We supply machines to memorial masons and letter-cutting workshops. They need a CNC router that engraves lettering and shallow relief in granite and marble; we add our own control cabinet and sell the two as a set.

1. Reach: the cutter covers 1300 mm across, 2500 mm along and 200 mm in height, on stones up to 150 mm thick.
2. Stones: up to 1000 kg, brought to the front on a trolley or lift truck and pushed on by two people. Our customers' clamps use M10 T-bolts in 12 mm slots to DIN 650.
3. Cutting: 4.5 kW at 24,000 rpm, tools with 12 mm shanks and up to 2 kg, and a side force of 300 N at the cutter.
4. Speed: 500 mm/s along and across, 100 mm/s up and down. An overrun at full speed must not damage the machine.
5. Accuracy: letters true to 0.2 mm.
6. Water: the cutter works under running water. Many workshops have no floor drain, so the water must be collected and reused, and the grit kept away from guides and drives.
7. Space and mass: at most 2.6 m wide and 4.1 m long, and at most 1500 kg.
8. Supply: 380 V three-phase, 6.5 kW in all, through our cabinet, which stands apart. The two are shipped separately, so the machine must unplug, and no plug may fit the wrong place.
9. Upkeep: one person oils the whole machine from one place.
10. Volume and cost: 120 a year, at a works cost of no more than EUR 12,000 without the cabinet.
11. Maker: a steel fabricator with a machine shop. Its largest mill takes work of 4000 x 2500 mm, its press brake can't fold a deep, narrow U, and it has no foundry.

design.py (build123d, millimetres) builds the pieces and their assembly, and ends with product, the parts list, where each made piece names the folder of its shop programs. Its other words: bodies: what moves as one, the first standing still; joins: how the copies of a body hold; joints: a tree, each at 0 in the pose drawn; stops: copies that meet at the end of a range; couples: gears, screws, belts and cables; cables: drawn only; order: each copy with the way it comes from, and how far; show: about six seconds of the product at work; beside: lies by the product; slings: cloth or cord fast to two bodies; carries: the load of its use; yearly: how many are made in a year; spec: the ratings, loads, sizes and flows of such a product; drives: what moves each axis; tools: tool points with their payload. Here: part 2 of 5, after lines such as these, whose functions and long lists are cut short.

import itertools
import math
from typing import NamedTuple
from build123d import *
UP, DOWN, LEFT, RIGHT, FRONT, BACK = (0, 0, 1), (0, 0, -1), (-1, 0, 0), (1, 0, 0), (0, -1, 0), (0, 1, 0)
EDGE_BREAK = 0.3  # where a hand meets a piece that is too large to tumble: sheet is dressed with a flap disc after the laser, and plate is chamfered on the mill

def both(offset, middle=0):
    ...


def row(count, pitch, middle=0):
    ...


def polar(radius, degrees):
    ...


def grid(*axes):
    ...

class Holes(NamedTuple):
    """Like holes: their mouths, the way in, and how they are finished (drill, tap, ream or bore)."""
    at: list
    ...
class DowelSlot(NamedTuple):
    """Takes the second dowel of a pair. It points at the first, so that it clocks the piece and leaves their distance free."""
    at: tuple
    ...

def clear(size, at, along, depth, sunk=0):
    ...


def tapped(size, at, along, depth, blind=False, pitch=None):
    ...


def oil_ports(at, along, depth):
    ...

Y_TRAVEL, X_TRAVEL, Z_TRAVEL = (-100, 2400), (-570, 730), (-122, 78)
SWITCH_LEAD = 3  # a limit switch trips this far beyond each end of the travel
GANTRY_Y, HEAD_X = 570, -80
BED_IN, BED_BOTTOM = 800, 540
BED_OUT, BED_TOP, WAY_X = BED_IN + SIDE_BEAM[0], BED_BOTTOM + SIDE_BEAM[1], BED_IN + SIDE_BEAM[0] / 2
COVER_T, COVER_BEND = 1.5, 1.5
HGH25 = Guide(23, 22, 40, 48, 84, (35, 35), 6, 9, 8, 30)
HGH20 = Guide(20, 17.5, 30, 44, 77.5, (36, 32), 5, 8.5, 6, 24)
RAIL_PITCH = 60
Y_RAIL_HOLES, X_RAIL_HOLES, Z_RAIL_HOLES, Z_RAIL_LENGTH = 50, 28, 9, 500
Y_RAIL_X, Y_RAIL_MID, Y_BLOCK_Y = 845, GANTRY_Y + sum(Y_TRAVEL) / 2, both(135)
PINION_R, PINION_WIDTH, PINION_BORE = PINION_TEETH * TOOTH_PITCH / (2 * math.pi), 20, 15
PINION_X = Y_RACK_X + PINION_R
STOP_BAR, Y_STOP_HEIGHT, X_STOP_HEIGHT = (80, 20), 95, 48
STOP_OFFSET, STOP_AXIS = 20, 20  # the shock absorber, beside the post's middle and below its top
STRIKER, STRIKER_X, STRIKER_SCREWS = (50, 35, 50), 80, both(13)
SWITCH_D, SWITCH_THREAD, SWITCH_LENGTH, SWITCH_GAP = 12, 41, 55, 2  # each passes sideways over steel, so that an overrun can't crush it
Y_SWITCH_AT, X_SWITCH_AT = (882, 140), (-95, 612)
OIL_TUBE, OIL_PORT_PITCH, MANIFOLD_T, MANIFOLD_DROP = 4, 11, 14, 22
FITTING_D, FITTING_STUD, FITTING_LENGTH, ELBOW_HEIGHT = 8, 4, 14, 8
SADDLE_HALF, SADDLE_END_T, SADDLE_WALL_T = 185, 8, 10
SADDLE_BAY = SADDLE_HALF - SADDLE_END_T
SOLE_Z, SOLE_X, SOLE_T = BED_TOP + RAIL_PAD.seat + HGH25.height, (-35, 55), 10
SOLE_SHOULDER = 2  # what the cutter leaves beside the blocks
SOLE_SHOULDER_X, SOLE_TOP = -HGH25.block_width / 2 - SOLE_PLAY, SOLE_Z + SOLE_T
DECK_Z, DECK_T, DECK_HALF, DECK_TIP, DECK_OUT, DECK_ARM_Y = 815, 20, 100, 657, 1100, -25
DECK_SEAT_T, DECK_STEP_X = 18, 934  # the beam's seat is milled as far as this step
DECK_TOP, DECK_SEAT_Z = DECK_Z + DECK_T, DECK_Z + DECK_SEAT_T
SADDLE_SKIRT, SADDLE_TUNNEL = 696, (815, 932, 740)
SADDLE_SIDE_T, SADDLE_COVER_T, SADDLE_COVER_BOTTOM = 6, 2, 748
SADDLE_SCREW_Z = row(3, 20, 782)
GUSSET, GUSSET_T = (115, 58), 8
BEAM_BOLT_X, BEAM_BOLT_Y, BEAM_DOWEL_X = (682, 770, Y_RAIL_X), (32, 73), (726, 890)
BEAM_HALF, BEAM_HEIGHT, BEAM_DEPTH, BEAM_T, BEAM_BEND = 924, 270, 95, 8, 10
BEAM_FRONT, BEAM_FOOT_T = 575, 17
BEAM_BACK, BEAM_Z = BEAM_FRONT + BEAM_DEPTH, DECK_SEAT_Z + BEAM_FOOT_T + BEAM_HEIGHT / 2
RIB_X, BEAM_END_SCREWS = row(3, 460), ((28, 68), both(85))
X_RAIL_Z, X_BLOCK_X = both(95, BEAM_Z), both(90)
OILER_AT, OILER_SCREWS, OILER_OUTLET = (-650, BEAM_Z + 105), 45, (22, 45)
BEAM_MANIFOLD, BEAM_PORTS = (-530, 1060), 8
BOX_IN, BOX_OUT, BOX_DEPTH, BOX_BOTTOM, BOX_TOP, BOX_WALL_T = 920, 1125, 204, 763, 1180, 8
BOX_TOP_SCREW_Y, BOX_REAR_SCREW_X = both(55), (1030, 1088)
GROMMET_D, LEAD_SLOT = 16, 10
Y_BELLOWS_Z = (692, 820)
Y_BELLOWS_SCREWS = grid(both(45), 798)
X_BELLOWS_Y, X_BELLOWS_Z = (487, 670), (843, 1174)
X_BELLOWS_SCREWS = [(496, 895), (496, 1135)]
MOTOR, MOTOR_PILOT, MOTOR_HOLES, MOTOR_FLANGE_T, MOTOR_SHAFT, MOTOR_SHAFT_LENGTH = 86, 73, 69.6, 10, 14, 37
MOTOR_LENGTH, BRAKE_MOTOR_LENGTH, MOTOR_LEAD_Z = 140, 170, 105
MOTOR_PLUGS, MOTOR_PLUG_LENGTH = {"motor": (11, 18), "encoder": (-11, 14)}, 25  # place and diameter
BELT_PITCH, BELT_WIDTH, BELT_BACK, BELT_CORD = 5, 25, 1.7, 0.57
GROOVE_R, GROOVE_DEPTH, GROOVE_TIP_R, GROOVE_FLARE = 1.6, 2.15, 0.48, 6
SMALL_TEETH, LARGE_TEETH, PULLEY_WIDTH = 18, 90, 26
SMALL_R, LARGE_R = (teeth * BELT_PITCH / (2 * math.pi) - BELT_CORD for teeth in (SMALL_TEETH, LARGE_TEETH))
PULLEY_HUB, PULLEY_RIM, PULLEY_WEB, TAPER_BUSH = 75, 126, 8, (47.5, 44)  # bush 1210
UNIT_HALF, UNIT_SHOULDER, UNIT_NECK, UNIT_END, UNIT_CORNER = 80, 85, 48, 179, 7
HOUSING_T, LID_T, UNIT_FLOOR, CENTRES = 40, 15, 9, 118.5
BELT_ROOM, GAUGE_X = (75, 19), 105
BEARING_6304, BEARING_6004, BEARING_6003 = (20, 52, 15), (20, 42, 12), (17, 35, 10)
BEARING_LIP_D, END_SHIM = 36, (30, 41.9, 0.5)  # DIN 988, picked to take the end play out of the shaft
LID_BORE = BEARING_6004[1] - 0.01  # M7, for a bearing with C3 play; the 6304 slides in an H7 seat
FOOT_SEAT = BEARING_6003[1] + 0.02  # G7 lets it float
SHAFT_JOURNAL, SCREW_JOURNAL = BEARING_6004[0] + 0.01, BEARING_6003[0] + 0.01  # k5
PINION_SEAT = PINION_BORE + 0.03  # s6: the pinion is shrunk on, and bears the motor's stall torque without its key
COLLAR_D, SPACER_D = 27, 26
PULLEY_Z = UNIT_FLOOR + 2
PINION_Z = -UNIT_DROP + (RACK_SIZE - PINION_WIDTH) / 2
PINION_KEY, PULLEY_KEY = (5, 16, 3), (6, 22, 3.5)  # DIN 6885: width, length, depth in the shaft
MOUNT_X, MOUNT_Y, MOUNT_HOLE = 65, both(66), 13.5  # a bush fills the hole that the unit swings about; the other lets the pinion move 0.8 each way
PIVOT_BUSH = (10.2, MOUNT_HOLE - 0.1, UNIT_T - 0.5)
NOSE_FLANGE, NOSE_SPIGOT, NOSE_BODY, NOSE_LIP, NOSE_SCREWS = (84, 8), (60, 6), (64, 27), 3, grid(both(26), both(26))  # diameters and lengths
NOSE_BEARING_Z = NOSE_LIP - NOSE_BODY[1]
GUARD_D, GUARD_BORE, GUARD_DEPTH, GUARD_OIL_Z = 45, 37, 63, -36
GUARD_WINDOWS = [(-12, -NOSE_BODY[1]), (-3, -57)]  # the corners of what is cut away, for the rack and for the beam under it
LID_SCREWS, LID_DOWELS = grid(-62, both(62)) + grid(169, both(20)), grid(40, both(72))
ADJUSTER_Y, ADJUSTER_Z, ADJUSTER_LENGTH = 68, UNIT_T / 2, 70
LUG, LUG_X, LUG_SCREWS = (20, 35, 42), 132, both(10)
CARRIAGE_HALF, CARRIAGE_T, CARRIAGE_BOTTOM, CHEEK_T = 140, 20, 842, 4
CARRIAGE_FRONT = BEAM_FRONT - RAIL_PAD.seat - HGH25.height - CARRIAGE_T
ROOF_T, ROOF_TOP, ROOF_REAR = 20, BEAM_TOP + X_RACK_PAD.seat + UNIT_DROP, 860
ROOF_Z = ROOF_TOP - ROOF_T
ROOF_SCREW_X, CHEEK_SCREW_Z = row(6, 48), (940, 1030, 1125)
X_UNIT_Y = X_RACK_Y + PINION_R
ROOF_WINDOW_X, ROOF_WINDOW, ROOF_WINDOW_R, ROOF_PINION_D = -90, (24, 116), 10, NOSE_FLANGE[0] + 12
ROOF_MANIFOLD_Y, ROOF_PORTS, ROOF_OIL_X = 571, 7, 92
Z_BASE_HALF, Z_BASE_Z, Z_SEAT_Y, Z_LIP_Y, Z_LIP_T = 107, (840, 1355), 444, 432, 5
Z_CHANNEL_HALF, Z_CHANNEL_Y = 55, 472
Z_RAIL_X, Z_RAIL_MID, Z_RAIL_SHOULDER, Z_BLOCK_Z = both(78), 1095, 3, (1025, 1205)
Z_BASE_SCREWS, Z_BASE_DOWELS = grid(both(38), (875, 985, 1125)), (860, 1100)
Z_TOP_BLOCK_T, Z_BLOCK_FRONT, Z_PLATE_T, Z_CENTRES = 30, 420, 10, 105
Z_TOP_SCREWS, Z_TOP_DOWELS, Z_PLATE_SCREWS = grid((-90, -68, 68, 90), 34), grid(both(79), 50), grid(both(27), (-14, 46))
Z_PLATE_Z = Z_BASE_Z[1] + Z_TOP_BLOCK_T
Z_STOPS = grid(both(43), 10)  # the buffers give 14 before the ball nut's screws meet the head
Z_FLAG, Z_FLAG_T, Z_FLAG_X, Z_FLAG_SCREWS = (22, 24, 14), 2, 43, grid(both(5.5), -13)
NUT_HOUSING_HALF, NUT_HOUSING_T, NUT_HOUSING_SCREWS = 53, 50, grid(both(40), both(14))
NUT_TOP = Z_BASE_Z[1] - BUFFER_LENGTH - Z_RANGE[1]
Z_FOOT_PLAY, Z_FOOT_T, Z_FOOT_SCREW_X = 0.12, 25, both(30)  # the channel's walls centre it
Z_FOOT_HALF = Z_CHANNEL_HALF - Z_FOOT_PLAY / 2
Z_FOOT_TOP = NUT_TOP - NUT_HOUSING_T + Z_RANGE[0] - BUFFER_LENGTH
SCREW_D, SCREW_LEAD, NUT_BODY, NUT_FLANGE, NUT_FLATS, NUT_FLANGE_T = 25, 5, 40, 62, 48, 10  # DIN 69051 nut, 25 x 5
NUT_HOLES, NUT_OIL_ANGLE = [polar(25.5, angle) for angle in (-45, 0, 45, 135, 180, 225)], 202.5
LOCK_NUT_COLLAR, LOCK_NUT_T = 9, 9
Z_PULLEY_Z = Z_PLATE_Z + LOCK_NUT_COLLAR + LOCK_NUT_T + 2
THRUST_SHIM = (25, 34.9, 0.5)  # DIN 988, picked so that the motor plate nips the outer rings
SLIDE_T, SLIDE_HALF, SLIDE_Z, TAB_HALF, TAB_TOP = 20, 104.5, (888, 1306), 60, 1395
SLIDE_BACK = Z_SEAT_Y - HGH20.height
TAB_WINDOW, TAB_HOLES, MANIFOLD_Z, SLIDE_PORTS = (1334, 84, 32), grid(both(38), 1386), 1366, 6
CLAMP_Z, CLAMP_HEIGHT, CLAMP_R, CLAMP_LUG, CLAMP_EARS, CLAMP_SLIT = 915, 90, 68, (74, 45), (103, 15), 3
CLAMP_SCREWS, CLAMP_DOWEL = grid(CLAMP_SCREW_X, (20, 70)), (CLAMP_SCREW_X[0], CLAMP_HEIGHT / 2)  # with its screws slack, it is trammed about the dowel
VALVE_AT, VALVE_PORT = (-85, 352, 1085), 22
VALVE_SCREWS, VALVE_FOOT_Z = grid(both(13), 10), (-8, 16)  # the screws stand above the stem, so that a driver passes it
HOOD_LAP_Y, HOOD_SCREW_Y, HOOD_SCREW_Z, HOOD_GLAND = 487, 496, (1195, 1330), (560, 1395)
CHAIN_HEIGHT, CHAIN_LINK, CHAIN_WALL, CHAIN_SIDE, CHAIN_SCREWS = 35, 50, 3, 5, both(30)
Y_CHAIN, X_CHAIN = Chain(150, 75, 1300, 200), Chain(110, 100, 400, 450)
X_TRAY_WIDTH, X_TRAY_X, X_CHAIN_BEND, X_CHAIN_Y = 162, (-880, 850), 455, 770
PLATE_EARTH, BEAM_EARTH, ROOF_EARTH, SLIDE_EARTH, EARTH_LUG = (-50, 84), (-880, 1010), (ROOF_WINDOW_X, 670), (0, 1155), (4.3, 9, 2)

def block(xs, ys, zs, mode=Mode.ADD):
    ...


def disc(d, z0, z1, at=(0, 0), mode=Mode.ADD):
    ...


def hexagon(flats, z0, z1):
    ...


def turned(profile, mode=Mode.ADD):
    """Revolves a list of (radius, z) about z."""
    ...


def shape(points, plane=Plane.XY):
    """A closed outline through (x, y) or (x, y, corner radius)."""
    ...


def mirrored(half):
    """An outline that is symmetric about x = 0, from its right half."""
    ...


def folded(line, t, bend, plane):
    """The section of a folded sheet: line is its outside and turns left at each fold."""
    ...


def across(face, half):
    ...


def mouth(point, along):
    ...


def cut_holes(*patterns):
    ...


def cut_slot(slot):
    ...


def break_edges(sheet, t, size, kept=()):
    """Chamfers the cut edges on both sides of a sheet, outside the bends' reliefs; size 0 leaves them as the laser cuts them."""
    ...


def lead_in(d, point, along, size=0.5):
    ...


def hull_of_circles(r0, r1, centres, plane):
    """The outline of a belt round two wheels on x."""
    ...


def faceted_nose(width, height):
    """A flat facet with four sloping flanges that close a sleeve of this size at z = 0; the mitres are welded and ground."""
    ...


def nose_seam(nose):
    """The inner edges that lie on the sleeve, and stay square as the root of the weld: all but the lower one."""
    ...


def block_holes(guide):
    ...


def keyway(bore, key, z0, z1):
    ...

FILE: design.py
def make_switch():
    """An inductive switch with its keyed plug; the sensing face is z = 0."""
    with BuildPart() as switch:
        disc(SWITCH_D, 0, SWITCH_THREAD)
        turned([(0, SWITCH_THREAD), (4, SWITCH_THREAD), (4, SWITCH_THREAD + 2), (5, SWITCH_THREAD + 2), (5, SWITCH_LENGTH - 5), (3.5, SWITCH_LENGTH), (0, SWITCH_LENGTH)])
    return switch.part


# ---------------------------------------------------------------- Central lubrication

def manifold_holes(ports):
    return clear(5, grid(both(ports * OIL_PORT_PITCH / 2 + 1), -MANIFOLD_T, 0), BACK, MANIFOLD_T)


def manifold_threads(place, ports, depth):
    """The tapped holes under a manifold that lies at this place on a piece."""
    at = [tuple((place * Pos(x, 0, z)).position) for x, _, z in manifold_holes(ports).at]
    return tapped(5, at, tuple(round(v) for v in place.y_axis.direction), depth)


def make_manifold(ports):
    """A row of ports for 4 tube, which point down; it lies against y = 0."""
    with BuildPart() as manifold:
        block(both(ports * OIL_PORT_PITCH / 2 + 8), (-MANIFOLD_T, 0), both(MANIFOLD_T / 2))
        for x in row(ports, OIL_PORT_PITCH):
            disc(9, -MANIFOLD_DROP, -MANIFOLD_T / 2, (x, -MANIFOLD_T / 2))
        cut_holes(manifold_holes(ports))
    return manifold.part


def make_oil_fitting():
    with BuildPart() as fitting:
        disc(6, -FITTING_STUD, FITTING_LENGTH)
        for z0, z1 in ((0, 4), (6, FITTING_LENGTH)):
            hexagon(FITTING_D, z0, z1)
        disc(2.5, -FITTING_STUD, FITTING_LENGTH, mode=Mode.SUBTRACT)
    return fitting.part


def make_oil_elbow():
    """Its tube leaves along x."""
    with BuildPart() as elbow:
        disc(6, -FITTING_STUD, 0)
        block(both(FITTING_D / 2), both(FITTING_D / 2), (0, ELBOW_HEIGHT + FITTING_D / 2))
        disc(2.5, -FITTING_STUD, ELBOW_HEIGHT + 1.5, mode=Mode.SUBTRACT)
        with Locations(mouth((0, 0, ELBOW_HEIGHT), LEFT)):
            disc(FITTING_D - 0.5, FITTING_D / 2, FITTING_LENGTH)
            disc(2, 0, FITTING_LENGTH, mode=Mode.SUBTRACT)
    return elbow.part


# ---------------------------------------------------------------- Saddles; x from the Y rail, y from the gantry's middle

UNIT_X = PINION_X - Y_RAIL_X
SOLE_HOLES = clear(6, [(dx, y + dy, SOLE_T) for y in Y_BLOCK_Y for dy, dx, _ in block_holes(HGH25).at], DOWN, SOLE_T)
BEAM_DOWEL_Y, SOLE_ACCESS = sum(BEAM_BOLT_Y) / 2, 28  # slots pass the socket spanner, and the blocks' oil tubes
DECK_SEAT = DECK_SEAT_T - DECK_T / 2
DECK_BOLT_HOLES = clear(12, grid([x - Y_RAIL_X for x in BEAM_BOLT_X], BEAM_BOLT_Y, DECK_SEAT), DOWN, DECK_SEAT_T)
DECK_DOWEL_HOLES = Holes(grid([x - Y_RAIL_X for x in BEAM_DOWEL_X], BEAM_DOWEL_Y, DECK_SEAT), DOWN, 10, DECK_SEAT_T, "ream")
DECK_MOUNT_HOLES = tapped(10, grid(UNIT_X + MOUNT_X, MOUNT_Y, DECK_T / 2), DOWN, DECK_T)
DECK_LUG_HOLES = clear(6, grid(UNIT_X + LUG_X, [y + dy for y in both(ADJUSTER_Y) for dy in LUG_SCREWS], DECK_T / 2), DOWN, DECK_T)
DECK_REAR = BOX_DEPTH / 2 - COVER_T
DECK_EDGE_HOLES = tapped(5, grid([x - Y_RAIL_X for x in BOX_REAR_SCREW_X], DECK_REAR, 0), FRONT, 8, blind=True)
Y_STOP_Z = BED_TOP + Y_STOP_HEIGHT - STOP_AXIS
SADDLE_END_HOLES = clear(4, [(x + WAY_X - Y_RAIL_X, SADDLE_END_T / 2, z - SOLE_Z) for x, z in Y_BELLOWS_SCREWS], FRONT, SADDLE_END_T)
SOLE_SWITCH_HOLES = tapped(SWITCH_D, grid(Y_SWITCH_AT[0] - Y_RAIL_X, both(Y_SWITCH_AT[1]), SOLE_T), DOWN, SOLE_T, pitch=1)  # one for each hand
BAY_LENGTH, WEB_SLOT_Z = SADDLE_BAY - DECK_HALF, DECK_Z - 22
BAY_SCREWS = grid(0, [z - DECK_Z for z in SADDLE_SCREW_Z])
SADDLE_SIDE_HOLES = tapped(5, [(SADDLE_SIDE_T / 2, *p) for p in BAY_SCREWS], LEFT, SADDLE_SIDE_T)
SADDLE_COVER_HOLES = clear(5, [(SADDLE_COVER_T, *p) for p in BAY_SCREWS], LEFT, SADDLE_COVER_T)


def make_sole():
    """The blocks' seat and its shoulder are milled after welding."""
    with BuildPart() as sole:
        block(SOLE_X, both(SADDLE_BAY), (0, SOLE_T))
        block((SOLE_X[0], SOLE_SHOULDER_X), both(SADDLE_BAY), (-SOLE_SHOULDER, 0))
        with BuildSketch():
            with Locations(*grid(0, both(BEAM_DOWEL_Y))):
                SlotCenterToCenter(BEAM_BOLT_Y[1] - BEAM_BOLT_Y[0], SOLE_ACCESS, rotation=90)
        extrude(amount=SOLE_T, mode=Mode.SUBTRACT)
        cut_holes(SOLE_HOLES, SOLE_SWITCH_HOLES)
    return sole.part


def make_saddle_wall():
    with BuildPart() as wall:
        block((0, SADDLE_WALL_T), both(SADDLE_BAY), (SADDLE_SKIRT - DECK_Z, 0))
    return wall.part


def make_saddle_web():
    """The slot passes the switch's lead, and the holes a driver for the bellows' screws."""
    start = BED_IN + SADDLE_WALL_T
    with BuildPart() as web:
        block((0, BED_OUT - start), both(SADDLE_WALL_T / 2), (0, DECK_Z - SOLE_TOP))
        with BuildSketch(Plane.XZ):
            with Locations((Y_SWITCH_AT[0] - start, WEB_SLOT_Z - SOLE_TOP)):
                SlotOverall(36, 16)
            with Locations(*((WAY_X + x - start, z - SOLE_TOP) for x, z in Y_BELLOWS_SCREWS)):
                Circle(7)
        extrude(amount=SADDLE_WALL_T, both=True, mode=Mode.SUBTRACT)
    return web.part


def make_saddle_end():
    left, right, roof = SADDLE_TUNNEL
    out, top = BED_OUT + SADDLE_COVER_T, Y_BELLOWS_Z[1]
    outline = [(BED_IN, SADDLE_SKIRT), (left, SADDLE_SKIRT), (left, roof, 4), (right, roof, 4), (right, SADDLE_SKIRT), (out, SADDLE_SKIRT), (out, top, 2), (BED_IN, top, 2)]
    with BuildPart() as end:
        across(shape([(p[0] - Y_RAIL_X, p[1] - SOLE_Z, *p[2:]) for p in outline], Plane.XZ), SADDLE_END_T / 2)
        cut_holes(SADDLE_END_HOLES)
    return end.part


def make_saddle_side():
    with BuildPart() as side:
        block(both(SADDLE_SIDE_T / 2), both(BAY_LENGTH / 2), (SOLE_TOP - DECK_Z, -3))
        cut_holes(SADDLE_SIDE_HOLES)
    return side.part


def make_saddle_cover():
    t = SADDLE_COVER_T
    with BuildPart() as cover:
        across(folded([(t, SADDLE_COVER_BOTTOM - DECK_Z), (t, t), (BED_IN - BED_OUT, t)], t, t, Plane.XZ), BAY_LENGTH / 2 - 0.5)
        cut_holes(SADDLE_COVER_HOLES)
    return cover.part


def make_deck(side, edge_break=EDGE_BREAK):
    """The top plate of the right (1) or left (-1) saddle: the beam stands on a seat that is milled after welding, the Y unit hangs under the plate, and the motor rises through its notch."""
    notch, gap = PINION_X + CENTRES - MOTOR / 2 - 3, MOTOR / 2 + 7
    outline = [(DECK_TIP, DECK_ARM_Y), (BED_IN, DECK_ARM_Y, 10), (BED_IN, -DECK_HALF), (DECK_OUT, -DECK_HALF), (DECK_OUT, -gap), (notch, -gap, 8), (notch, gap, 8), (DECK_OUT, gap),
               (DECK_OUT, DECK_REAR), (BED_OUT + 5, DECK_REAR), (BED_OUT, DECK_HALF), (DECK_TIP, DECK_HALF)]
    with BuildPart() as deck:
        across(shape([(p[0] - Y_RAIL_X, *p[1:]) for p in outline]), DECK_T / 2)
        break_edges(deck, DECK_T, edge_break)
        block((DECK_TIP - Y_RAIL_X, DECK_STEP_X - Y_RAIL_X), both(DECK_HALF), (DECK_SEAT, DECK_T / 2), Mode.SUBTRACT)
        if edge_break:
            seat = deck.faces().filter_by(Plane.XY).sort_by(Axis.Z)[1]
            chamfer(seat.edges().sort_by(Axis.X)[:-1], edge_break)  # dressed again after milling, as far as the step
        cut_holes(DECK_BOLT_HOLES, DECK_DOWEL_HOLES, DECK_MOUNT_HOLES, DECK_LUG_HOLES, DECK_EDGE_HOLES)
        if side < 0:
            mirror(about=Plane.YZ, mode=Mode.REPLACE)
    return deck.part


def make_gusset():
    with BuildPart() as gusset:
        across(shape([(0, 0), (-GUSSET[0], 0), (-GUSSET[0], -4), (-4, -GUSSET[1]), (0, -GUSSET[1])], Plane.XZ), GUSSET_T / 2)
    return gusset.part


# ---------------------------------------------------------------- Beam and end boxes; y from the beam's front, z from its middle

CHANNEL_DEPTH = BEAM_DEPTH - BEAM_T
BEAM_END_HOLES = tapped(6, grid(BEAM_T / 2, *BEAM_END_SCREWS), LEFT, BEAM_T)
BEAM_BACK_HOLES = tapped(6, grid(both(OILER_SCREWS, OILER_AT[0]), BEAM_T, OILER_AT[1] - BEAM_Z), FRONT, BEAM_T)
BEAM_EARTH_HOLE = tapped(4, [(BEAM_EARTH[0], BEAM_T, BEAM_EARTH[1] - BEAM_Z)], FRONT, BEAM_T)
ON_BEAM_BACK = Pos(BEAM_MANIFOLD[0], BEAM_T, BEAM_MANIFOLD[1] - BEAM_Z) * Rot(0, 0, 180)
BEAM_MANIFOLD_HOLES = manifold_threads(ON_BEAM_BACK, BEAM_PORTS, BEAM_T)
BEAM_FOOT_HOLES = [tapped(12, [(x, y - BEAM_DOWEL_Y, 0) for x, y, _ in DECK_BOLT_HOLES.at], UP, BEAM_FOOT_T),
                   Holes([(x, 0, 0) for x, _, _ in DECK_DOWEL_HOLES.at], UP, 10, BEAM_FOOT_T, "ream")]
BOX_WALL_X, BOX_WALL_TOP = BEAM_HALF + BOX_WALL_T / 2, BOX_TOP - COVER_T - BEAM_Z
BOX_WALL_HOLES = clear(6, [(BOX_WALL_T / 2, y + BEAM_FRONT - GANTRY_Y, z) for y, z in grid(*BEAM_END_SCREWS)], LEFT, BOX_WALL_T)
BOX_WALL_BELLOWS_HOLES = clear(4, [(BOX_WALL_T / 2, y - GANTRY_Y, z - BEAM_Z) for y, z in X_BELLOWS_SCREWS], LEFT, BOX_WALL_T)
BOX_WALL_EDGE_HOLES = tapped(4, grid(0, BOX_TOP_SCREW_Y, BOX_WALL_TOP), DOWN, 9, blind=True)
OILER_HOLES = clear(6, grid(both(OILER_SCREWS), 4, 0), FRONT, 4)
BOX_CABLE_X, BOX_CABLE_Z = PINION_X + CENTRES, DECK_Z + MOTOR_LEAD_Z
BOX_BACK_HOLES = clear(5, grid([x - BOX_OUT for x in BOX_REAR_SCREW_X], COVER_T / 2, DECK_Z + DECK_T / 2 - BOX_TOP), FRONT, COVER_T)
BOX_GROMMET_HOLES = Holes([(BOX_CABLE_X + x - BOX_OUT, COVER_T / 2, BOX_CABLE_Z - BOX_TOP) for x, _ in MOTOR_PLUGS.values()], FRONT, GROMMET_D, COVER_T)


def box_top_holes(side):
    return clear(4, grid(side * (BOX_WALL_X - BOX_OUT), BOX_TOP_SCREW_Y, 0), DOWN, COVER_T)


def make_beam_channel():
    half = BEAM_HEIGHT / 2
    with BuildPart() as channel:
        across(folded([(CHANNEL_DEPTH, half), (0, half), (0, -half), (CHANNEL_DEPTH, -half)], BEAM_T, BEAM_BEND, Plane.YZ), BEAM_HALF)
    return channel.part


def rib_outline():
    half, corner = BEAM_HEIGHT / 2 - BEAM_T - 0.3, BEAM_BEND + 1
    return shape([(BEAM_T, -half, corner), (CHANNEL_DEPTH, -half), (CHANNEL_DEPTH, half), (BEAM_T, half, corner)], Plane.YZ)


def make_beam_rib():
    with BuildPart() as rib:
        across(rib_outline(), BEAM_T / 2)
        with BuildSketch(Plane.YZ):
            with Locations((BEAM_DEPTH / 2, 0)):
                SlotOverall(150, 36, rotation=90)
        extrude(amount=BEAM_T, both=True, mode=Mode.SUBTRACT)
    return rib.part


def make_beam_end():
    with BuildPart() as end:
        across(rib_outline(), BEAM_T / 2)
        cut_holes(BEAM_END_HOLES)
    return end.part


def make_beam_back(edge_break=EDGE_BREAK):
    with BuildPart() as back:
        block(both(BEAM_HALF), (0, BEAM_T), both(BEAM_HEIGHT / 2))
        break_edges(back, BEAM_T, edge_break)
        cut_holes(BEAM_BACK_HOLES, BEAM_MANIFOLD_HOLES, BEAM_EARTH_HOLE)
    return back.part


def make_beam_foot():
    """Its underside is faced after welding, square to the rail pads."""
    with BuildPart() as foot:
        block((DECK_TIP - Y_RAIL_X, BEAM_HALF - Y_RAIL_X), both(BEAM_DEPTH / 2), (0, BEAM_FOOT_T))
        cut_holes(*BEAM_FOOT_HOLES)
    return foot.part


def make_box_wall():
    with BuildPart() as wall:
        across(shape(mirrored([(DECK_HALF, DECK_SEAT_Z - BEAM_Z), (DECK_HALF, BOX_WALL_TOP, 3)]), Plane.YZ), BOX_WALL_T / 2)
        cut_holes(BOX_WALL_HOLES, BOX_WALL_BELLOWS_HOLES, BOX_WALL_EDGE_HOLES)
    return wall.part


def cut_round_saddle(side):
    block((side * (BOX_IN - BOX_OUT), side * (BED_OUT + 4 - BOX_OUT)), both(BOX_DEPTH / 2), (BOX_BOTTOM - BOX_TOP, DECK_Z + 4 - BOX_TOP), Mode.SUBTRACT)


def make_box_sleeve(side, edge_break=EDGE_BREAK):
    """The top and the front, from the outer top edge."""
    half = BOX_DEPTH / 2
    with BuildPart() as sleeve:
        extrude(folded([(half, 0), (-half, 0), (-half, BOX_BOTTOM - BOX_TOP)], COVER_T, COVER_BEND, Plane.YZ), BOX_OUT - BOX_IN, dir=(-side, 0, 0))
        cut_round_saddle(side)
        break_edges(sleeve, COVER_T, edge_break)
        cut_holes(box_top_holes(side))
    return sleeve.part


def make_box_back(edge_break=EDGE_BREAK):
    """The slot lets the box slide off past the motor's leads."""
    with BuildPart() as back:
        block((BOX_IN - BOX_OUT, 0), both(COVER_T / 2), (BOX_BOTTOM - BOX_TOP, -COVER_T))
        cut_round_saddle(1)
        block((BOX_IN - BOX_OUT, BOX_GROMMET_HOLES.at[0][0]), both(COVER_T), both(LEAD_SLOT / 2, BOX_CABLE_Z - BOX_TOP), Mode.SUBTRACT)
        break_edges(back, COVER_T, edge_break)
        cut_holes(BOX_BACK_HOLES, BOX_GROMMET_HOLES)
    return back.part


def make_box_nose(edge_break=EDGE_BREAK):
    with BuildPart() as nose:
        faceted_nose(BOX_DEPTH, BOX_TOP - BOX_BOTTOM)
        break_edges(nose, COVER_T, edge_break, nose_seam(nose))
    return nose.part


def make_oiler():
    """A hand pump on its reservoir; y from its mounting face, z from its screws."""
    with BuildPart() as oiler:
        block(both(OILER_SCREWS + 10), (0, OILER_HOLES.depth), (-30, 10))
        block(both(40), (0, 65), (-100, -12))
        fillet(oiler.edges().filter_by(Axis.Z).group_by(Axis.Y)[-1], 12)
        disc(20, -12, 8, (-15, 35))
        disc(8, -12, 0, OILER_OUTLET)  # outlet
        block((-60, -10), (30, 40), (8, 14))  # lever
        cut_holes(OILER_HOLES)
    return oiler.part


# ---------------------------------------------------------------- Reduction unit, the same for both Y drives and X

MOTOR_SCREWS = grid(both(MOTOR_HOLES / 2), both(MOTOR_HOLES / 2))
MOTOR_FLANGE_HOLES = Holes([(*p, MOTOR_FLANGE_T) for p in MOTOR_SCREWS], DOWN, 6.5, MOTOR_FLANGE_T)
MOTOR_KEY = (5, 22, 3)
HOUSING_HOLES = [tapped(6, [(*p, HOUSING_T) for p in LID_SCREWS], DOWN, 14, blind=True), Holes([(*p, HOUSING_T) for p in LID_DOWELS], DOWN, 5, 9, "ream", True),
                 Holes(grid(MOUNT_X, MOUNT_Y, HOUSING_T), DOWN, MOUNT_HOLE, HOUSING_T)]
HOUSING_NOSE_HOLES = tapped(5, [(*p, 0) for p in NOSE_SCREWS], UP, UNIT_FLOOR)
GAUGE_HOLE = tapped(10, [(GAUGE_X, -UNIT_NECK, PULLEY_Z + 7)], BACK, 24)  # a gauge passes under the adjuster and feels the belt, while the motor is slid in its slot
NOSE_HOLES = clear(5, [(*p, -NOSE_FLANGE[1]) for p in NOSE_SCREWS], UP, NOSE_FLANGE[1])
NOSE_OIL_HOLES = [oil_ports([(0, side * GUARD_D / 2, GUARD_OIL_Z)], (0, -side, 0), (GUARD_D - GUARD_BORE) / 2 + 1) for side in (1, -1)]  # one for each hand
LID_SEAT = BEARING_6004[2] + END_SHIM[2]
LID_SCREW_HOLES = clear(6, [(*p, LID_T) for p in LID_SCREWS], DOWN, LID_T, 7)
LID_MOTOR_HOLES = tapped(5, [(CENTRES + x, y, LID_T) for x, y in MOTOR_SCREWS], DOWN, LID_T)
LID_LOWER_HOLES = [Holes([(*LID_DOWELS[0], 0)], UP, 5, LID_T, "ream"), Holes(grid(MOUNT_X, MOUNT_Y, 0), UP, MOUNT_HOLE, LID_T)]
LID_DOWEL_SLOT = DowelSlot((*LID_DOWELS[1], 0), UP, FRONT, 5, 9)
PILOT_SLOT, PILOT_DEPTH, PULLEY_PASS = (MOTOR_PILOT + 1.7, MOTOR_PILOT + 0.2), 2, 40  # the slot lets the motor slide to tension the belt
SHAFT_END, SHAFT_TOP = PINION_Z + 0.5, HOUSING_T + BEARING_6004[2]
SHAFT_HOLE = tapped(6, [(0, 0, SHAFT_END)], UP, 12, blind=True)
SHAFT_KEYS = [(PINION_BORE, PINION_KEY, PINION_Z + PINION_WIDTH / 2), (BEARING_6004[0], PULLEY_KEY, PULLEY_Z + PULLEY_WIDTH / 2 + 1)]
COLLAR_Z = NOSE_BEARING_Z + BEARING_6304[2]
PULLEY_SET_SCREW = tapped(4, [(0, SMALL_R, PULLEY_WIDTH / 2)], FRONT, SMALL_R - MOTOR_SHAFT / 2 + 1)
SPACER_T = HOUSING_T - PULLEY_Z - PULLEY_WIDTH
LUG_HOLES = [tapped(8, [(LUG[0] / 2, 0, 0)], LEFT, LUG[0]), tapped(6, grid(0, LUG_SCREWS, -ADJUSTER_Z), UP, 14, blind=True)]


def unit_outline():
    half = [(-UNIT_HALF, UNIT_HALF, 12), (UNIT_SHOULDER, UNIT_HALF, 2), (UNIT_SHOULDER, UNIT_NECK, UNIT_CORNER + 2), (UNIT_END, UNIT_NECK, 12)]
    return shape([*half, *((x, -y, r) for x, y, r in reversed(half))])


def make_housing():
    with BuildPart() as housing:
        extrude(unit_outline(), HOUSING_T, dir=UP)
        extrude(hull_of_circles(*BELT_ROOM, CENTRES, Plane.XY.offset(UNIT_FLOOR)), HOUSING_T, dir=UP, mode=Mode.SUBTRACT)
        disc(NOSE_SPIGOT[0], 0, UNIT_FLOOR, mode=Mode.SUBTRACT)
        cut_holes(*HOUSING_HOLES, HOUSING_NOSE_HOLES, GAUGE_HOLE)
    return housing.part


def pilot_seat(at, z, way):
    with BuildSketch(Plane.XY.offset(z)) as seat:
        with Locations(at):
            SlotOverall(*PILOT_SLOT)
    extrude(seat.sketch, PILOT_DEPTH, dir=way, mode=Mode.SUBTRACT)


def make_lid():
    with BuildPart() as lid:
        extrude(unit_outline(), LID_T, dir=UP)
        disc(LID_BORE, 0, LID_SEAT, mode=Mode.SUBTRACT)
        disc(BEARING_LIP_D, LID_SEAT, LID_T, mode=Mode.SUBTRACT)
        lead_in(LID_BORE, (0, 0, 0), UP)
        disc(PULLEY_PASS, 0, LID_T, (CENTRES, 0), Mode.SUBTRACT)
        pilot_seat((CENTRES, 0), LID_T, DOWN)
        cut_holes(LID_SCREW_HOLES, LID_MOTOR_HOLES, *LID_LOWER_HOLES)
        cut_slot(LID_DOWEL_SLOT)
    return lid.part


def key_shape(shaft, key, z, height):
    """A round-ended key, or its seat, on the +x side of a shaft."""
    with BuildSketch(Plane.YZ.offset(shaft / 2 - key[2])) as slot:
        with Locations((0, z)):
            SlotOverall(key[1], key[0], rotation=90)
    return Solid.extrude(slot.sketch.face(), (height, 0, 0))


def shaft_profile():
    small, seat, collar, shoulder = PINION_SEAT / 2, SHAFT_JOURNAL / 2, COLLAR_D / 2, PINION_Z + PINION_WIDTH
    return [(small - 0.5, SHAFT_END), (small, SHAFT_END + 0.5), (small, shoulder), (seat - 0.5, shoulder), (seat, shoulder + 0.5), (seat, COLLAR_Z), (collar, COLLAR_Z),
            (collar, PULLEY_Z), (seat, PULLEY_Z), (seat, SHAFT_TOP - 0.5), (seat - 0.5, SHAFT_TOP)]


def make_pinion_shaft():
    with BuildPart() as shaft:
        turned([(0, SHAFT_END), *shaft_profile(), (0, SHAFT_TOP)])
        for d, key, z in SHAFT_KEYS:
            add(key_shape(d, key, z, key[0]), mode=Mode.SUBTRACT)
        cut_holes(SHAFT_HOLE)
    return shaft.part


def make_key(shaft, key):
    with BuildPart() as feather:
        add(key_shape(shaft, key, 0, key[0]))
    return feather.part


def toothed(radius, teeth):
    """The outline of an HTD pulley: round-bottomed grooves that flare, and run into the rim on a tip radius."""
    flare, centre = math.radians(GROOVE_FLARE), Vector(radius - GROOVE_DEPTH + GROOVE_R, 0)
    flank, outward = Vector(math.cos(flare), math.sin(flare)), Vector(-math.sin(flare), math.cos(flare))
    base = centre + outward * (GROOVE_R + GROOVE_TIP_R)
    tip = base + flank * (math.sqrt(base.dot(flank) ** 2 - base.length ** 2 + (radius - GROOVE_TIP_R) ** 2) - base.dot(flank))
    crest, other = tip.normalized() * radius, lambda p: Vector(p.X, -p.Y)
    root, lip, round_over = centre + outward * GROOVE_R, tip - outward * GROOVE_TIP_R, tip + (tip.normalized() - outward).normalized() * GROOVE_TIP_R
    with BuildLine(mode=Mode.PRIVATE) as pitch:
        ThreePointArc(other(crest), other(round_over), other(lip))
        Line(other(lip), other(root))
        ThreePointArc(other(root), (radius - GROOVE_DEPTH, 0), root)
        Line(root, lip)
        ThreePointArc(lip, round_over, crest)
        ThreePointArc(crest, polar(radius, 180 / teeth), other(crest).rotate(Axis.Z, 360 / teeth))
    return Face(Wire([edge.rotate(Axis.Z, 360 * k / teeth) for k in range(teeth) for edge in pitch.edges()]))


def bush_cone(bore=0):
    return [(bore / 2, 0), (TAPER_BUSH[1] / 2, 0), (TAPER_BUSH[0] / 2, PULLEY_WIDTH), (bore / 2, PULLEY_WIDTH)]


def make_large_pulley():
    hub, rim, recess = PULLEY_HUB / 2, PULLEY_RIM / 2, (PULLEY_WIDTH - PULLEY_WEB) / 2
    with BuildPart() as pulley:
        extrude(toothed(LARGE_R, LARGE_TEETH), PULLEY_WIDTH, dir=UP)
        for z in (0, PULLEY_WIDTH - recess):
            turned([(hub, z), (rim, z), (rim, z + recess), (hub, z + recess)], Mode.SUBTRACT)
        turned(bush_cone(), Mode.SUBTRACT)
    return pulley.part


def make_taper_bush():
    """It is drawn into the pulley until it grips the shaft; the two grub screws that draw it are left out"""
    with BuildPart() as bush:
        turned(bush_cone(BEARING_6004[0]))
        keyway(BEARING_6004[0], PULLEY_KEY, 0, PULLEY_WIDTH)
        block((-TAPER_BUSH[0], 0), both(0.75), (0, PULLEY_WIDTH), Mode.SUBTRACT)
    return bush.part


def make_small_pulley(flanged):
    """Each belt has one pulley without flanges, over which it slides on."""
    with BuildPart() as pulley:
        extrude(toothed(SMALL_R, SMALL_TEETH), PULLEY_WIDTH, dir=UP)
        for z in (-1, PULLEY_WIDTH) if flanged else ():
            disc(2 * SMALL_R + 6, z, z + 1)
        disc(MOTOR_SHAFT, -1, PULLEY_WIDTH + 1, mode=Mode.SUBTRACT)
        keyway(MOTOR_SHAFT, MOTOR_KEY, -1, PULLEY_WIDTH + 1)
        cut_holes(PULLEY_SET_SCREW)
    return pulley.part


def make_belt(r0, r1, centres):
    """Its back, as it lies on both pulleys; its teeth are left out"""
    plane = Plane.XY.offset((PULLEY_WIDTH - BELT_WIDTH) / 2)
    with BuildPart() as belt:
        extrude(hull_of_circles(r0 + BELT_BACK, r1 + BELT_BACK, centres, plane), BELT_WIDTH, dir=UP)
        extrude(hull_of_circles(r0, r1, centres, plane), BELT_WIDTH, dir=UP, mode=Mode.SUBTRACT)
    return belt.part


def make_ring(bore, outside, width):
    with BuildPart() as ring:
        disc(outside, 0, width)
        disc(bore, 0, width, mode=Mode.SUBTRACT)
    return ring.part


SPACER = (BEARING_6004[0] + 0.1, SPACER_D, SPACER_T)


def make_spacer():
    return make_ring(*SPACER)


def make_pivot_bush():
    return make_ring(*PIVOT_BUSH)


def nose_outside():
    flange, flange_t, spigot, spigot_t, body, body_t = NOSE_FLANGE[0] / 2, NOSE_FLANGE[1], NOSE_SPIGOT[0] / 2 - 0.015, NOSE_SPIGOT[1], NOSE_BODY[0] / 2, NOSE_BODY[1]
    return [(GUARD_D / 2, -GUARD_DEPTH), (GUARD_D / 2, -body_t), (body, -body_t), (body, -flange_t), (flange, -flange_t), (flange, 0), (spigot, 0), (spigot, spigot_t - 0.5),
            (spigot - 0.5, spigot_t)]

def nose_inside():
    seat, top, relief = BEARING_6304[1] / 2, NOSE_SPIGOT[1], NOSE_BEARING_Z - 1
    return [(seat + 0.5, top), (seat, top - 0.5), (seat, NOSE_BEARING_Z), (GUARD_D / 2, NOSE_BEARING_Z), (GUARD_D / 2, relief), (GUARD_BORE / 2, relief), (GUARD_BORE / 2, NOSE_LIP - GUARD_DEPTH)]


def make_bearing_nose():
    """Carries the lower bearing close over the pinion, and ends in a cup that keeps fingers from between pinion and rack."""
    with BuildPart() as nose:
        turned([(0, -GUARD_DEPTH), *nose_outside(), *nose_inside(), (0, NOSE_LIP - GUARD_DEPTH)])
        for x, z in GUARD_WINDOWS:
            block((-GUARD_D / 2, x), both(GUARD_D / 2), (-GUARD_DEPTH, z), Mode.SUBTRACT)
        cut_holes(NOSE_HOLES, *NOSE_OIL_HOLES)
    return nose.part


def make_motor(length):
    """The stator with its encoder, and brake if it is the long one; the flange's face is z = 0, and its two keyed plugs look toward +y."""
    half, relief = MOTOR / 2, MOTOR_HOLES / 2 - 6
    with BuildPart() as motor:
        with BuildSketch():
            RectangleRounded(MOTOR, MOTOR, 5)
        extrude(amount=length)
        chamfer(motor.edges().group_by(Axis.Z)[-1], 2)
        for x, y in grid((-1, 1), (-1, 1)):
            extrude(shape([(x * relief, y * relief, 5), (x * half, y * relief), (x * half, y * half), (x * relief, y * half)], Plane.XY.offset(MOTOR_FLANGE_T)), length, dir=UP, mode=Mode.SUBTRACT)
        disc(MOTOR_PILOT, -1.6, 0)
        for x, d in MOTOR_PLUGS.values():
            profile = [(0, 0), (d / 2 - 1, 0), (d / 2 - 1, 4), (d / 2, 4), (d / 2, 13), (d / 2 - 1.5, 13), (d / 2 - 3, MOTOR_PLUG_LENGTH), (0, MOTOR_PLUG_LENGTH)]
            add(mouth((x, half, MOTOR_LEAD_Z), FRONT) * Solid.revolve(shape(profile, Plane.XZ), 360, Axis.Z))
        disc(MOTOR_SHAFT + 0.1, -2, 110.1, mode=Mode.SUBTRACT)
        cut_holes(MOTOR_FLANGE_HOLES)
    return motor.part


def make_rotor():
    with BuildPart() as rotor:
        disc(MOTOR_SHAFT, -MOTOR_SHAFT_LENGTH, 110)
        add(key_shape(MOTOR_SHAFT, MOTOR_KEY, MOTOR_KEY[1] / 2 + 1 - MOTOR_SHAFT_LENGTH, MOTOR_KEY[0]))
    return rotor.part


def make_lug():
    """Takes the adjusting screw on its x axis."""
    with BuildPart() as lug:
        block(both(LUG[0] / 2), both(LUG[1] / 2), (-ADJUSTER_Z, LUG[2] - ADJUSTER_Z))
        cut_holes(*LUG_HOLES)
    return lug.part


# ---------------------------------------------------------------- Carriage; y from the plate's front

CARRIAGE_HOLES = clear(6, [(x + dx, 0, z + dz - BEAM_Z) for x in X_BLOCK_X for z in X_RAIL_Z for dx, dz, _ in block_holes(HGH25).at], BACK, CARRIAGE_T, 6.5)
CARRIAGE_BASE_HOLES = tapped(8, [(x, 0, z - BEAM_Z) for x, z in Z_BASE_SCREWS], BACK, CARRIAGE_T)
CARRIAGE_DOWEL_HOLE = Holes([(0, 0, Z_BASE_DOWELS[0] - BEAM_Z)], BACK, 8, CARRIAGE_T, "ream")
CARRIAGE_DOWEL_SLOT = DowelSlot((0, 0, Z_BASE_DOWELS[1] - BEAM_Z), BACK, DOWN, 8, 16)
CARRIAGE_STRIKER_HOLES = tapped(8, [(x + dx, CARRIAGE_T, 0) for x in both(STRIKER_X) for dx in STRIKER_SCREWS], FRONT, CARRIAGE_T)
STRIKER_HOLES = clear(8, grid(STRIKER_SCREWS, STRIKER[1], 0), FRONT, STRIKER[1])
CARRIAGE_TOP_HOLES = tapped(8, grid(ROOF_SCREW_X, CARRIAGE_T / 2, ROOF_Z - BEAM_Z), DOWN, 17, blind=True)
CARRIAGE_EDGE_HOLES = [tapped(5, grid(side * CARRIAGE_HALF, CARRIAGE_T / 2, [z - BEAM_Z for z in CHEEK_SCREW_Z]), (-side, 0, 0), 10, blind=True) for side in (-1, 1)]
ROOF_UNIT_Y = X_UNIT_Y - CARRIAGE_FRONT
ROOF_HOLES = clear(8, grid(ROOF_SCREW_X, CARRIAGE_T / 2, ROOF_T), DOWN, ROOF_T, 10)
ROOF_LUG_HOLES = clear(6, grid([ADJUSTER_Y + x for x in LUG_SCREWS], ROOF_UNIT_Y + LUG_X, ROOF_T), DOWN, ROOF_T)
X_CHAIN_END = X_CHAIN_BEND - X_CHAIN.upper + CHAIN_LINK / 2 - HEAD_X
ROOF_TAPPED_HOLES = [tapped(10, grid(MOUNT_Y, ROOF_UNIT_Y + MOUNT_X, ROOF_T), DOWN, ROOF_T),
                     tapped(5, grid(X_CHAIN_END, [X_CHAIN_Y - CARRIAGE_FRONT + y for y in CHAIN_SCREWS], ROOF_T), DOWN, ROOF_T)]
ON_ROOF = Pos(0, ROOF_MANIFOLD_Y - CARRIAGE_FRONT, ROOF_T) * Rot(-90, 0, 0)
ROOF_MANIFOLD_HOLES = manifold_threads(ON_ROOF, ROOF_PORTS, ROOF_T)
X_OIL_Y = CARRIAGE_T + HGH25.height - HGH25.oil_port
ROOF_OIL_HOLES = Holes([*grid(row(ROOF_PORTS, OIL_PORT_PITCH)[2:-1], X_OIL_Y, ROOF_T), (ROOF_OIL_X, ROOF_UNIT_Y, ROOF_T)], DOWN, 8, ROOF_T)
ROOF_SWITCH_HOLE = tapped(SWITCH_D, [(X_SWITCH_AT[0], X_SWITCH_AT[1] - CARRIAGE_FRONT, ROOF_T)], DOWN, ROOF_T, pitch=1)
ROOF_EARTH_HOLE = tapped(4, [(ROOF_EARTH[0], ROOF_EARTH[1] - CARRIAGE_FRONT, ROOF_T)], DOWN, 8, blind=True)
X_STOP_Y = BEAM_FRONT - X_STOP_HEIGHT + STOP_AXIS
CHEEK_HOLES = clear(5, grid(CHEEK_T / 2, CARRIAGE_T / 2, [z - BEAM_Z for z in CHEEK_SCREW_Z]), LEFT, CHEEK_T)
CHEEK_BELLOWS_HOLES = clear(4, [(-CHEEK_T / 2, y - CARRIAGE_FRONT, z - BEAM_Z) for y, z in X_BELLOWS_SCREWS], RIGHT, CHEEK_T)


def make_carriage_plate():
    with BuildPart() as plate:
        block(both(CARRIAGE_HALF), (0, CARRIAGE_T), (CARRIAGE_BOTTOM - BEAM_Z, ROOF_Z - BEAM_Z))
        cut_holes(CARRIAGE_HOLES, CARRIAGE_BASE_HOLES, CARRIAGE_DOWEL_HOLE, CARRIAGE_STRIKER_HOLES, CARRIAGE_TOP_HOLES, *CARRIAGE_EDGE_HOLES)
        cut_slot(CARRIAGE_DOWEL_SLOT)
    return plate.part


def make_striker():
    """Meets the shock absorber between the rails."""
    with BuildPart() as striker:
        block(both(STRIKER[0] / 2), (0, STRIKER[1]), both(STRIKER[2] / 2))
        cut_holes(STRIKER_HOLES)
    return striker.part


def make_roof():
    """Reaches back over the beam, and carries the X unit and the chain's end."""
    with BuildPart() as roof:
        extrude(shape(mirrored([(CARRIAGE_HALF, 0), (CARRIAGE_HALF, ROOF_REAR - CARRIAGE_FRONT, 15)])), ROOF_T, dir=UP)
        with BuildSketch():
            with Locations((0, ROOF_UNIT_Y)):
                Circle(ROOF_PINION_D / 2)
            with Locations((ROOF_WINDOW_X, X_CHAIN_Y - CARRIAGE_FRONT)):
                RectangleRounded(*ROOF_WINDOW, ROOF_WINDOW_R)
        extrude(amount=ROOF_T, mode=Mode.SUBTRACT)
        cut_holes(ROOF_HOLES, ROOF_LUG_HOLES, ROOF_OIL_HOLES, ROOF_MANIFOLD_HOLES, ROOF_SWITCH_HOLE, ROOF_EARTH_HOLE, *ROOF_TAPPED_HOLES)
    return roof.part


def make_cheek():
    """Takes the bellows' frame."""
    (front, rear), edge, under = X_BELLOWS_Y, CARRIAGE_FRONT + CARRIAGE_T, X_BELLOWS_Z[1] - 21
    outline = [(front, CARRIAGE_BOTTOM), (edge, CARRIAGE_BOTTOM), (edge, under, 4), (rear, under), (rear, X_BELLOWS_Z[1]), (front, X_BELLOWS_Z[1], 4)]
    with BuildPart() as cheek:
        across(shape([(p[0] - CARRIAGE_FRONT, p[1] - BEAM_Z, *p[2:]) for p in outline], Plane.YZ), CHEEK_T / 2)
        cut_holes(CHEEK_HOLES, CHEEK_BELLOWS_HOLES)
    return cheek.part


# ---------------------------------------------------------------- Z unit; y from the ball screw's axis

Z_BASE_BACK, Z_FLOOR, Z_BASE_LENGTH = CARRIAGE_FRONT - Z_SEAT_Y, Z_CHANNEL_Y - Z_SEAT_Y, Z_BASE_Z[1] - Z_BASE_Z[0]
Z_BASE_HOLES = clear(8, [(x, Z_FLOOR, z - Z_BASE_Z[0]) for x, z in Z_BASE_SCREWS], BACK, Z_BASE_BACK - Z_FLOOR, 12)
Z_BASE_DOWEL_HOLES = Holes([(0, Z_FLOOR, z - Z_BASE_Z[0]) for z in Z_BASE_DOWELS], BACK, 8, Z_BASE_BACK - Z_FLOOR, "ream")
Z_BASE_TOP_DOWEL_HOLES = Holes([(*p, Z_BASE_LENGTH) for p in Z_TOP_DOWELS], DOWN, 6, 11, "ream", True)
Z_HEAD_DOWEL_HOLE = Holes([(*Z_TOP_DOWELS[0], Z_TOP_BLOCK_T)], DOWN, 6, Z_TOP_BLOCK_T, "ream")
Z_HEAD_DOWEL_SLOT = DowelSlot((*Z_TOP_DOWELS[1], 0), UP, LEFT, 6, 11)
Z_SHOULDER_X = Z_RAIL_X[1] + HGH20.width / 2
Z_BASE_RAIL_HOLES = tapped(5, grid(Z_RAIL_X, 0, row(Z_RAIL_HOLES, RAIL_PITCH, Z_RAIL_MID - Z_BASE_Z[0])), BACK, 13, blind=True)
Z_BASE_FOOT_HOLES = clear(8, grid(Z_FOOT_SCREW_X, Z_BASE_BACK, Z_FOOT_TOP - Z_FOOT_T / 2 - Z_BASE_Z[0]), FRONT, Z_BASE_BACK - Z_FLOOR, 10)
Z_BASE_TOP_HOLES = tapped(8, [(x, y, Z_BASE_LENGTH) for x, y in Z_TOP_SCREWS], DOWN, 17, blind=True)
Z_BASE_HOOD_HOLES = [tapped(5, grid(side * Z_BASE_HALF, HOOD_SCREW_Y - Z_SEAT_Y, [z - Z_BASE_Z[0] for z in HOOD_SCREW_Z]), (-side, 0, 0), 10, blind=True) for side in (-1, 1)]
Z_HEAD_HOLES = clear(8, [(*p, Z_TOP_BLOCK_T) for p in Z_TOP_SCREWS], DOWN, Z_TOP_BLOCK_T, 10)
Z_HEAD_PLATE_HOLES = tapped(6, [(*p, Z_TOP_BLOCK_T) for p in Z_PLATE_SCREWS], DOWN, 14, blind=True)
THRUST_SEAT, THRUST_DEPTH = BEARING_6003[1], 2 * BEARING_6003[2] + THRUST_SHIM[2]  # H7
Z_HEAD_BUFFER_HOLES = tapped(6, [(*p, 0) for p in Z_STOPS], UP, 10, blind=True)
Z_HEAD_FLAG_HOLES = tapped(4, [(Z_FLAG_X + x, y, 0) for x, y in Z_FLAG_SCREWS], UP, 10, blind=True)
Z_LIP_D = 30
Z_FOOT_HOLES = tapped(8, grid(Z_FOOT_SCREW_X, Z_FLOOR, -Z_FOOT_T / 2), FRONT, 14, blind=True)
Z_FOOT_BUFFER_HOLES, Z_FOOT_FLAG_HOLES = (holes._replace(along=DOWN) for holes in (Z_HEAD_BUFFER_HOLES, Z_HEAD_FLAG_HOLES))
Z_FLAG_HOLES = clear(4, [(*p, Z_FLAG_T) for p in Z_FLAG_SCREWS], DOWN, Z_FLAG_T)
Z_FLAG_FRONT = SLIDE_BACK + SWITCH_GAP
Z_FOOT_DEPTH = BEARING_6003[2] + 1.2  # the lower bearing floats over a shoulder, so that the screw can grow
Z_FOOT_RELIEF = Z_FOOT_DEPTH + 2  # clears its inner ring
Z_PLATE_HOLES = clear(6, [(y, -x, Z_PLATE_T) for x, y in Z_PLATE_SCREWS], DOWN, Z_PLATE_T)
Z_PLATE_MOTOR_HOLES = tapped(5, [(Z_CENTRES + x, y, Z_PLATE_T) for x, y in MOTOR_SCREWS], DOWN, Z_PLATE_T)
NUT_BORE = NUT_BODY + 0.04
NUT_HOUSING_HOLES = tapped(6, [(*p, 0) for p in NUT_HOLES], DOWN, 12, blind=True)
NUT_HOUSING_FACE_HOLES = tapped(8, [(x, SLIDE_BACK - Z_SEAT_Y, z - NUT_HOUSING_T / 2) for x, z in NUT_HOUSING_SCREWS], BACK, 17, blind=True)
NUT_FLANGE_HOLES = clear(6, [(*p, NUT_FLANGE_T) for p in NUT_HOLES], DOWN, NUT_FLANGE_T)
NUT_OIL_PORT = oil_ports([(*polar(NUT_FLANGE / 2, NUT_OIL_ANGLE), NUT_FLANGE_T / 2)], (*polar(-1, NUT_OIL_ANGLE), 0), FITTING_STUD + 2)
LOCK_NUT_TOP, SCREW_KEY_Z = LOCK_NUT_COLLAR + LOCK_NUT_T, Z_PULLEY_Z + PULLEY_WIDTH / 2 - Z_PLATE_Z


def make_z_base():
    """Each rail is pushed against a shoulder."""
    lip, half, inside = Z_LIP_Y - Z_SEAT_Y, Z_BASE_HALF, Z_BASE_HALF - Z_LIP_T
    section = [(half, Z_BASE_BACK), (half, lip), (inside, lip), (inside, -Z_RAIL_SHOULDER), (Z_SHOULDER_X, -Z_RAIL_SHOULDER), (Z_SHOULDER_X, 0), (Z_CHANNEL_HALF, 0), (Z_CHANNEL_HALF, Z_FLOOR)]
    with BuildPart() as base:
        extrude(shape(mirrored(section)), Z_BASE_LENGTH, dir=UP)
        cut_holes(Z_BASE_HOLES, Z_BASE_DOWEL_HOLES, Z_BASE_RAIL_HOLES, Z_BASE_FOOT_HOLES, Z_BASE_TOP_HOLES, Z_BASE_TOP_DOWEL_HOLES, *Z_BASE_HOOD_HOLES)
    return base.part


def make_z_head():
    """Holds the pair of angular-contact bearings that the screw hangs in."""
    with BuildPart() as head:
        block(both(Z_BASE_HALF - 3), (Z_BLOCK_FRONT - Z_SEAT_Y, Z_BASE_BACK - 1), (0, Z_TOP_BLOCK_T))
        disc(THRUST_SEAT, Z_TOP_BLOCK_T - THRUST_DEPTH, Z_TOP_BLOCK_T, mode=Mode.SUBTRACT)
        disc(Z_LIP_D, 0, Z_TOP_BLOCK_T, mode=Mode.SUBTRACT)
        lead_in(THRUST_SEAT, (0, 0, Z_TOP_BLOCK_T), DOWN)
        cut_holes(Z_HEAD_HOLES, Z_HEAD_DOWEL_HOLE, Z_HEAD_PLATE_HOLES, Z_HEAD_BUFFER_HOLES, Z_HEAD_FLAG_HOLES)
        cut_slot(Z_HEAD_DOWEL_SLOT)
    return head.part


def make_z_foot():
    with BuildPart() as foot:
        block(both(Z_FOOT_HALF), (Z_BLOCK_FRONT - Z_SEAT_Y, Z_FLOOR), (-Z_FOOT_T, 0))
        disc(FOOT_SEAT, -Z_FOOT_DEPTH, 0, mode=Mode.SUBTRACT)
        disc(Z_LIP_D, -Z_FOOT_RELIEF, 0, mode=Mode.SUBTRACT)
        lead_in(FOOT_SEAT, (0, 0, 0), DOWN)
        cut_holes(Z_FOOT_HOLES, Z_FOOT_BUFFER_HOLES, Z_FOOT_FLAG_HOLES)
    return foot.part


def make_z_flag():
    """A limit switch's target: one stands on the foot, and one hangs under the head."""
    (width, length, height), front = Z_FLAG, Z_FLAG_FRONT - Z_SEAT_Y
    with BuildPart() as flag:
        across(folded([(front, height), (front, 0), (front + length, 0)], Z_FLAG_T, Z_FLAG_T, Plane.YZ), width / 2)
        cut_holes(Z_FLAG_HOLES)
    return flag.part


def make_z_motor_plate():
    """x runs from the screw to the motor; it also clamps the bearings' outer rings."""
    front, neck, wide = Z_BLOCK_FRONT - Z_SEAT_Y, 34, MOTOR / 2 + 3
    half = [(front, neck, 5), (Z_CENTRES - wide - 14, neck, 10), (Z_CENTRES - wide, wide, 10), (Z_CENTRES + wide, wide, 8)]
    with BuildPart() as plate:
        extrude(shape([*half, *((x, -y, r) for x, y, r in reversed(half))]), Z_PLATE_T, dir=UP)
        disc(Z_LIP_D, 0, Z_PLATE_T, mode=Mode.SUBTRACT)
        disc(PULLEY_PASS, 0, Z_PLATE_T, (Z_CENTRES, 0), Mode.SUBTRACT)
        pilot_seat((Z_CENTRES, 0), 0, UP)
        cut_holes(Z_PLATE_HOLES, Z_PLATE_MOTOR_HOLES)
    return plate.part


def make_nut_housing():
    with BuildPart() as housing:
        block(both(NUT_HOUSING_HALF), (SLIDE_BACK - Z_SEAT_Y, Z_FLOOR - 2), (-NUT_HOUSING_T, 0))
        disc(NUT_BORE, -NUT_HOUSING_T, 0, mode=Mode.SUBTRACT)
        lead_in(NUT_BORE, (0, 0, 0), DOWN)
        cut_holes(NUT_HOUSING_HOLES, NUT_HOUSING_FACE_HOLES)
    return housing.part


def make_ball_screw():
    """With its ends machined; z from the top of the fixed bearings."""
    thread_d, _, width = BEARING_6003
    foot, top = Z_FOOT_TOP - 1 - Z_PLATE_Z, Z_PULLEY_Z + PULLEY_WIDTH + 1 - Z_PLATE_Z
    with BuildPart() as screw:
        disc(SCREW_JOURNAL, foot - width, 0)
        disc(thread_d, 0, LOCK_NUT_TOP + 1)
        disc(22, foot, -2 * width)
        disc(SCREW_D, foot + 3, -2 * width - 3)
        disc(MOTOR_SHAFT, 0, top)
        add(key_shape(MOTOR_SHAFT, PINION_KEY, SCREW_KEY_Z, PINION_KEY[0]), mode=Mode.SUBTRACT)
    return screw.part


def make_ball_nut():
    with BuildPart() as nut:
        with BuildSketch():
            Circle(NUT_FLANGE / 2)
            Rectangle(NUT_FLANGE, NUT_FLATS, mode=Mode.INTERSECT)
        extrude(amount=NUT_FLANGE_T)
        disc(NUT_BODY, -41, 0)
        disc(SCREW_D + 0.1, -41, NUT_FLANGE_T, mode=Mode.SUBTRACT)
        cut_holes(NUT_FLANGE_HOLES, NUT_OIL_PORT)
    return nut.part


def make_lock_nut():
    with BuildPart() as nut:
        disc(22, 0, LOCK_NUT_COLLAR)
        hexagon(24, LOCK_NUT_COLLAR, LOCK_NUT_TOP)
        disc(BEARING_6003[0], 0, LOCK_NUT_TOP, mode=Mode.SUBTRACT)
    return nut.part


# ---------------------------------------------------------------- Slide and spindle

SLIDE_BLOCK_HOLES = clear(5, [(x + dx, 0, z + dz - SLIDE_Z[0]) for x in Z_RAIL_X for z in Z_BLOCK_Z for dz, dx, _ in block_holes(HGH20).at], BACK, SLIDE_T, 5)
SLIDE_NUT_HOLES = clear(8, [(x, 0, NUT_TOP - NUT_HOUSING_T / 2 + z - SLIDE_Z[0]) for x, z in NUT_HOUSING_SCREWS], BACK, SLIDE_T, 10)
SLIDE_CLAMP_HOLES = tapped(8, [(x, 0, CLAMP_Z + z - SLIDE_Z[0]) for x, z in CLAMP_SCREWS], BACK, SLIDE_T)
SLIDE_DOWEL_HOLE = Holes([(CLAMP_DOWEL[0], 0, CLAMP_Z + CLAMP_DOWEL[1] - SLIDE_Z[0])], BACK, 8, SLIDE_T, "ream")
SLIDE_VALVE_HOLES = tapped(5, [(VALVE_AT[0] + x, 0, VALVE_AT[2] + z - SLIDE_Z[0]) for x, z in VALVE_SCREWS], BACK, SLIDE_T)
ON_TAB = Pos(0, 0, MANIFOLD_Z - SLIDE_Z[0])
SLIDE_MANIFOLD_HOLES = manifold_threads(ON_TAB, SLIDE_PORTS, SLIDE_T)
SLIDE_TAB_HOLES = Holes([(x, 0, z - SLIDE_Z[0]) for x, z in TAB_HOLES], BACK, 5, SLIDE_T)
NUT_OIL_CORNER = (*polar(NUT_FLANGE / 2 + FITTING_LENGTH + 9, NUT_OIL_ANGLE), NUT_TOP + NUT_FLANGE_T / 2)
OIL_FEEDS = [*grid(Z_RAIL_X, [z + HGH20.block_length / 2 + ELBOW_HEIGHT for z in Z_BLOCK_Z]), NUT_OIL_CORNER[::2]]  # the blocks' elbows, and the nut's tube
SLIDE_OIL_HOLES = Holes([(x, 0, z - SLIDE_Z[0]) for x, z in OIL_FEEDS], BACK, 10, SLIDE_T)
Z_SWITCH_Z = [Z_BASE_Z[1] - Z_FLAG[2] - Z_TRAVEL[1] - SWITCH_LEAD, Z_FOOT_TOP + Z_FLAG[2] - Z_TRAVEL[0] + SWITCH_LEAD]  # the upper one is also the home position
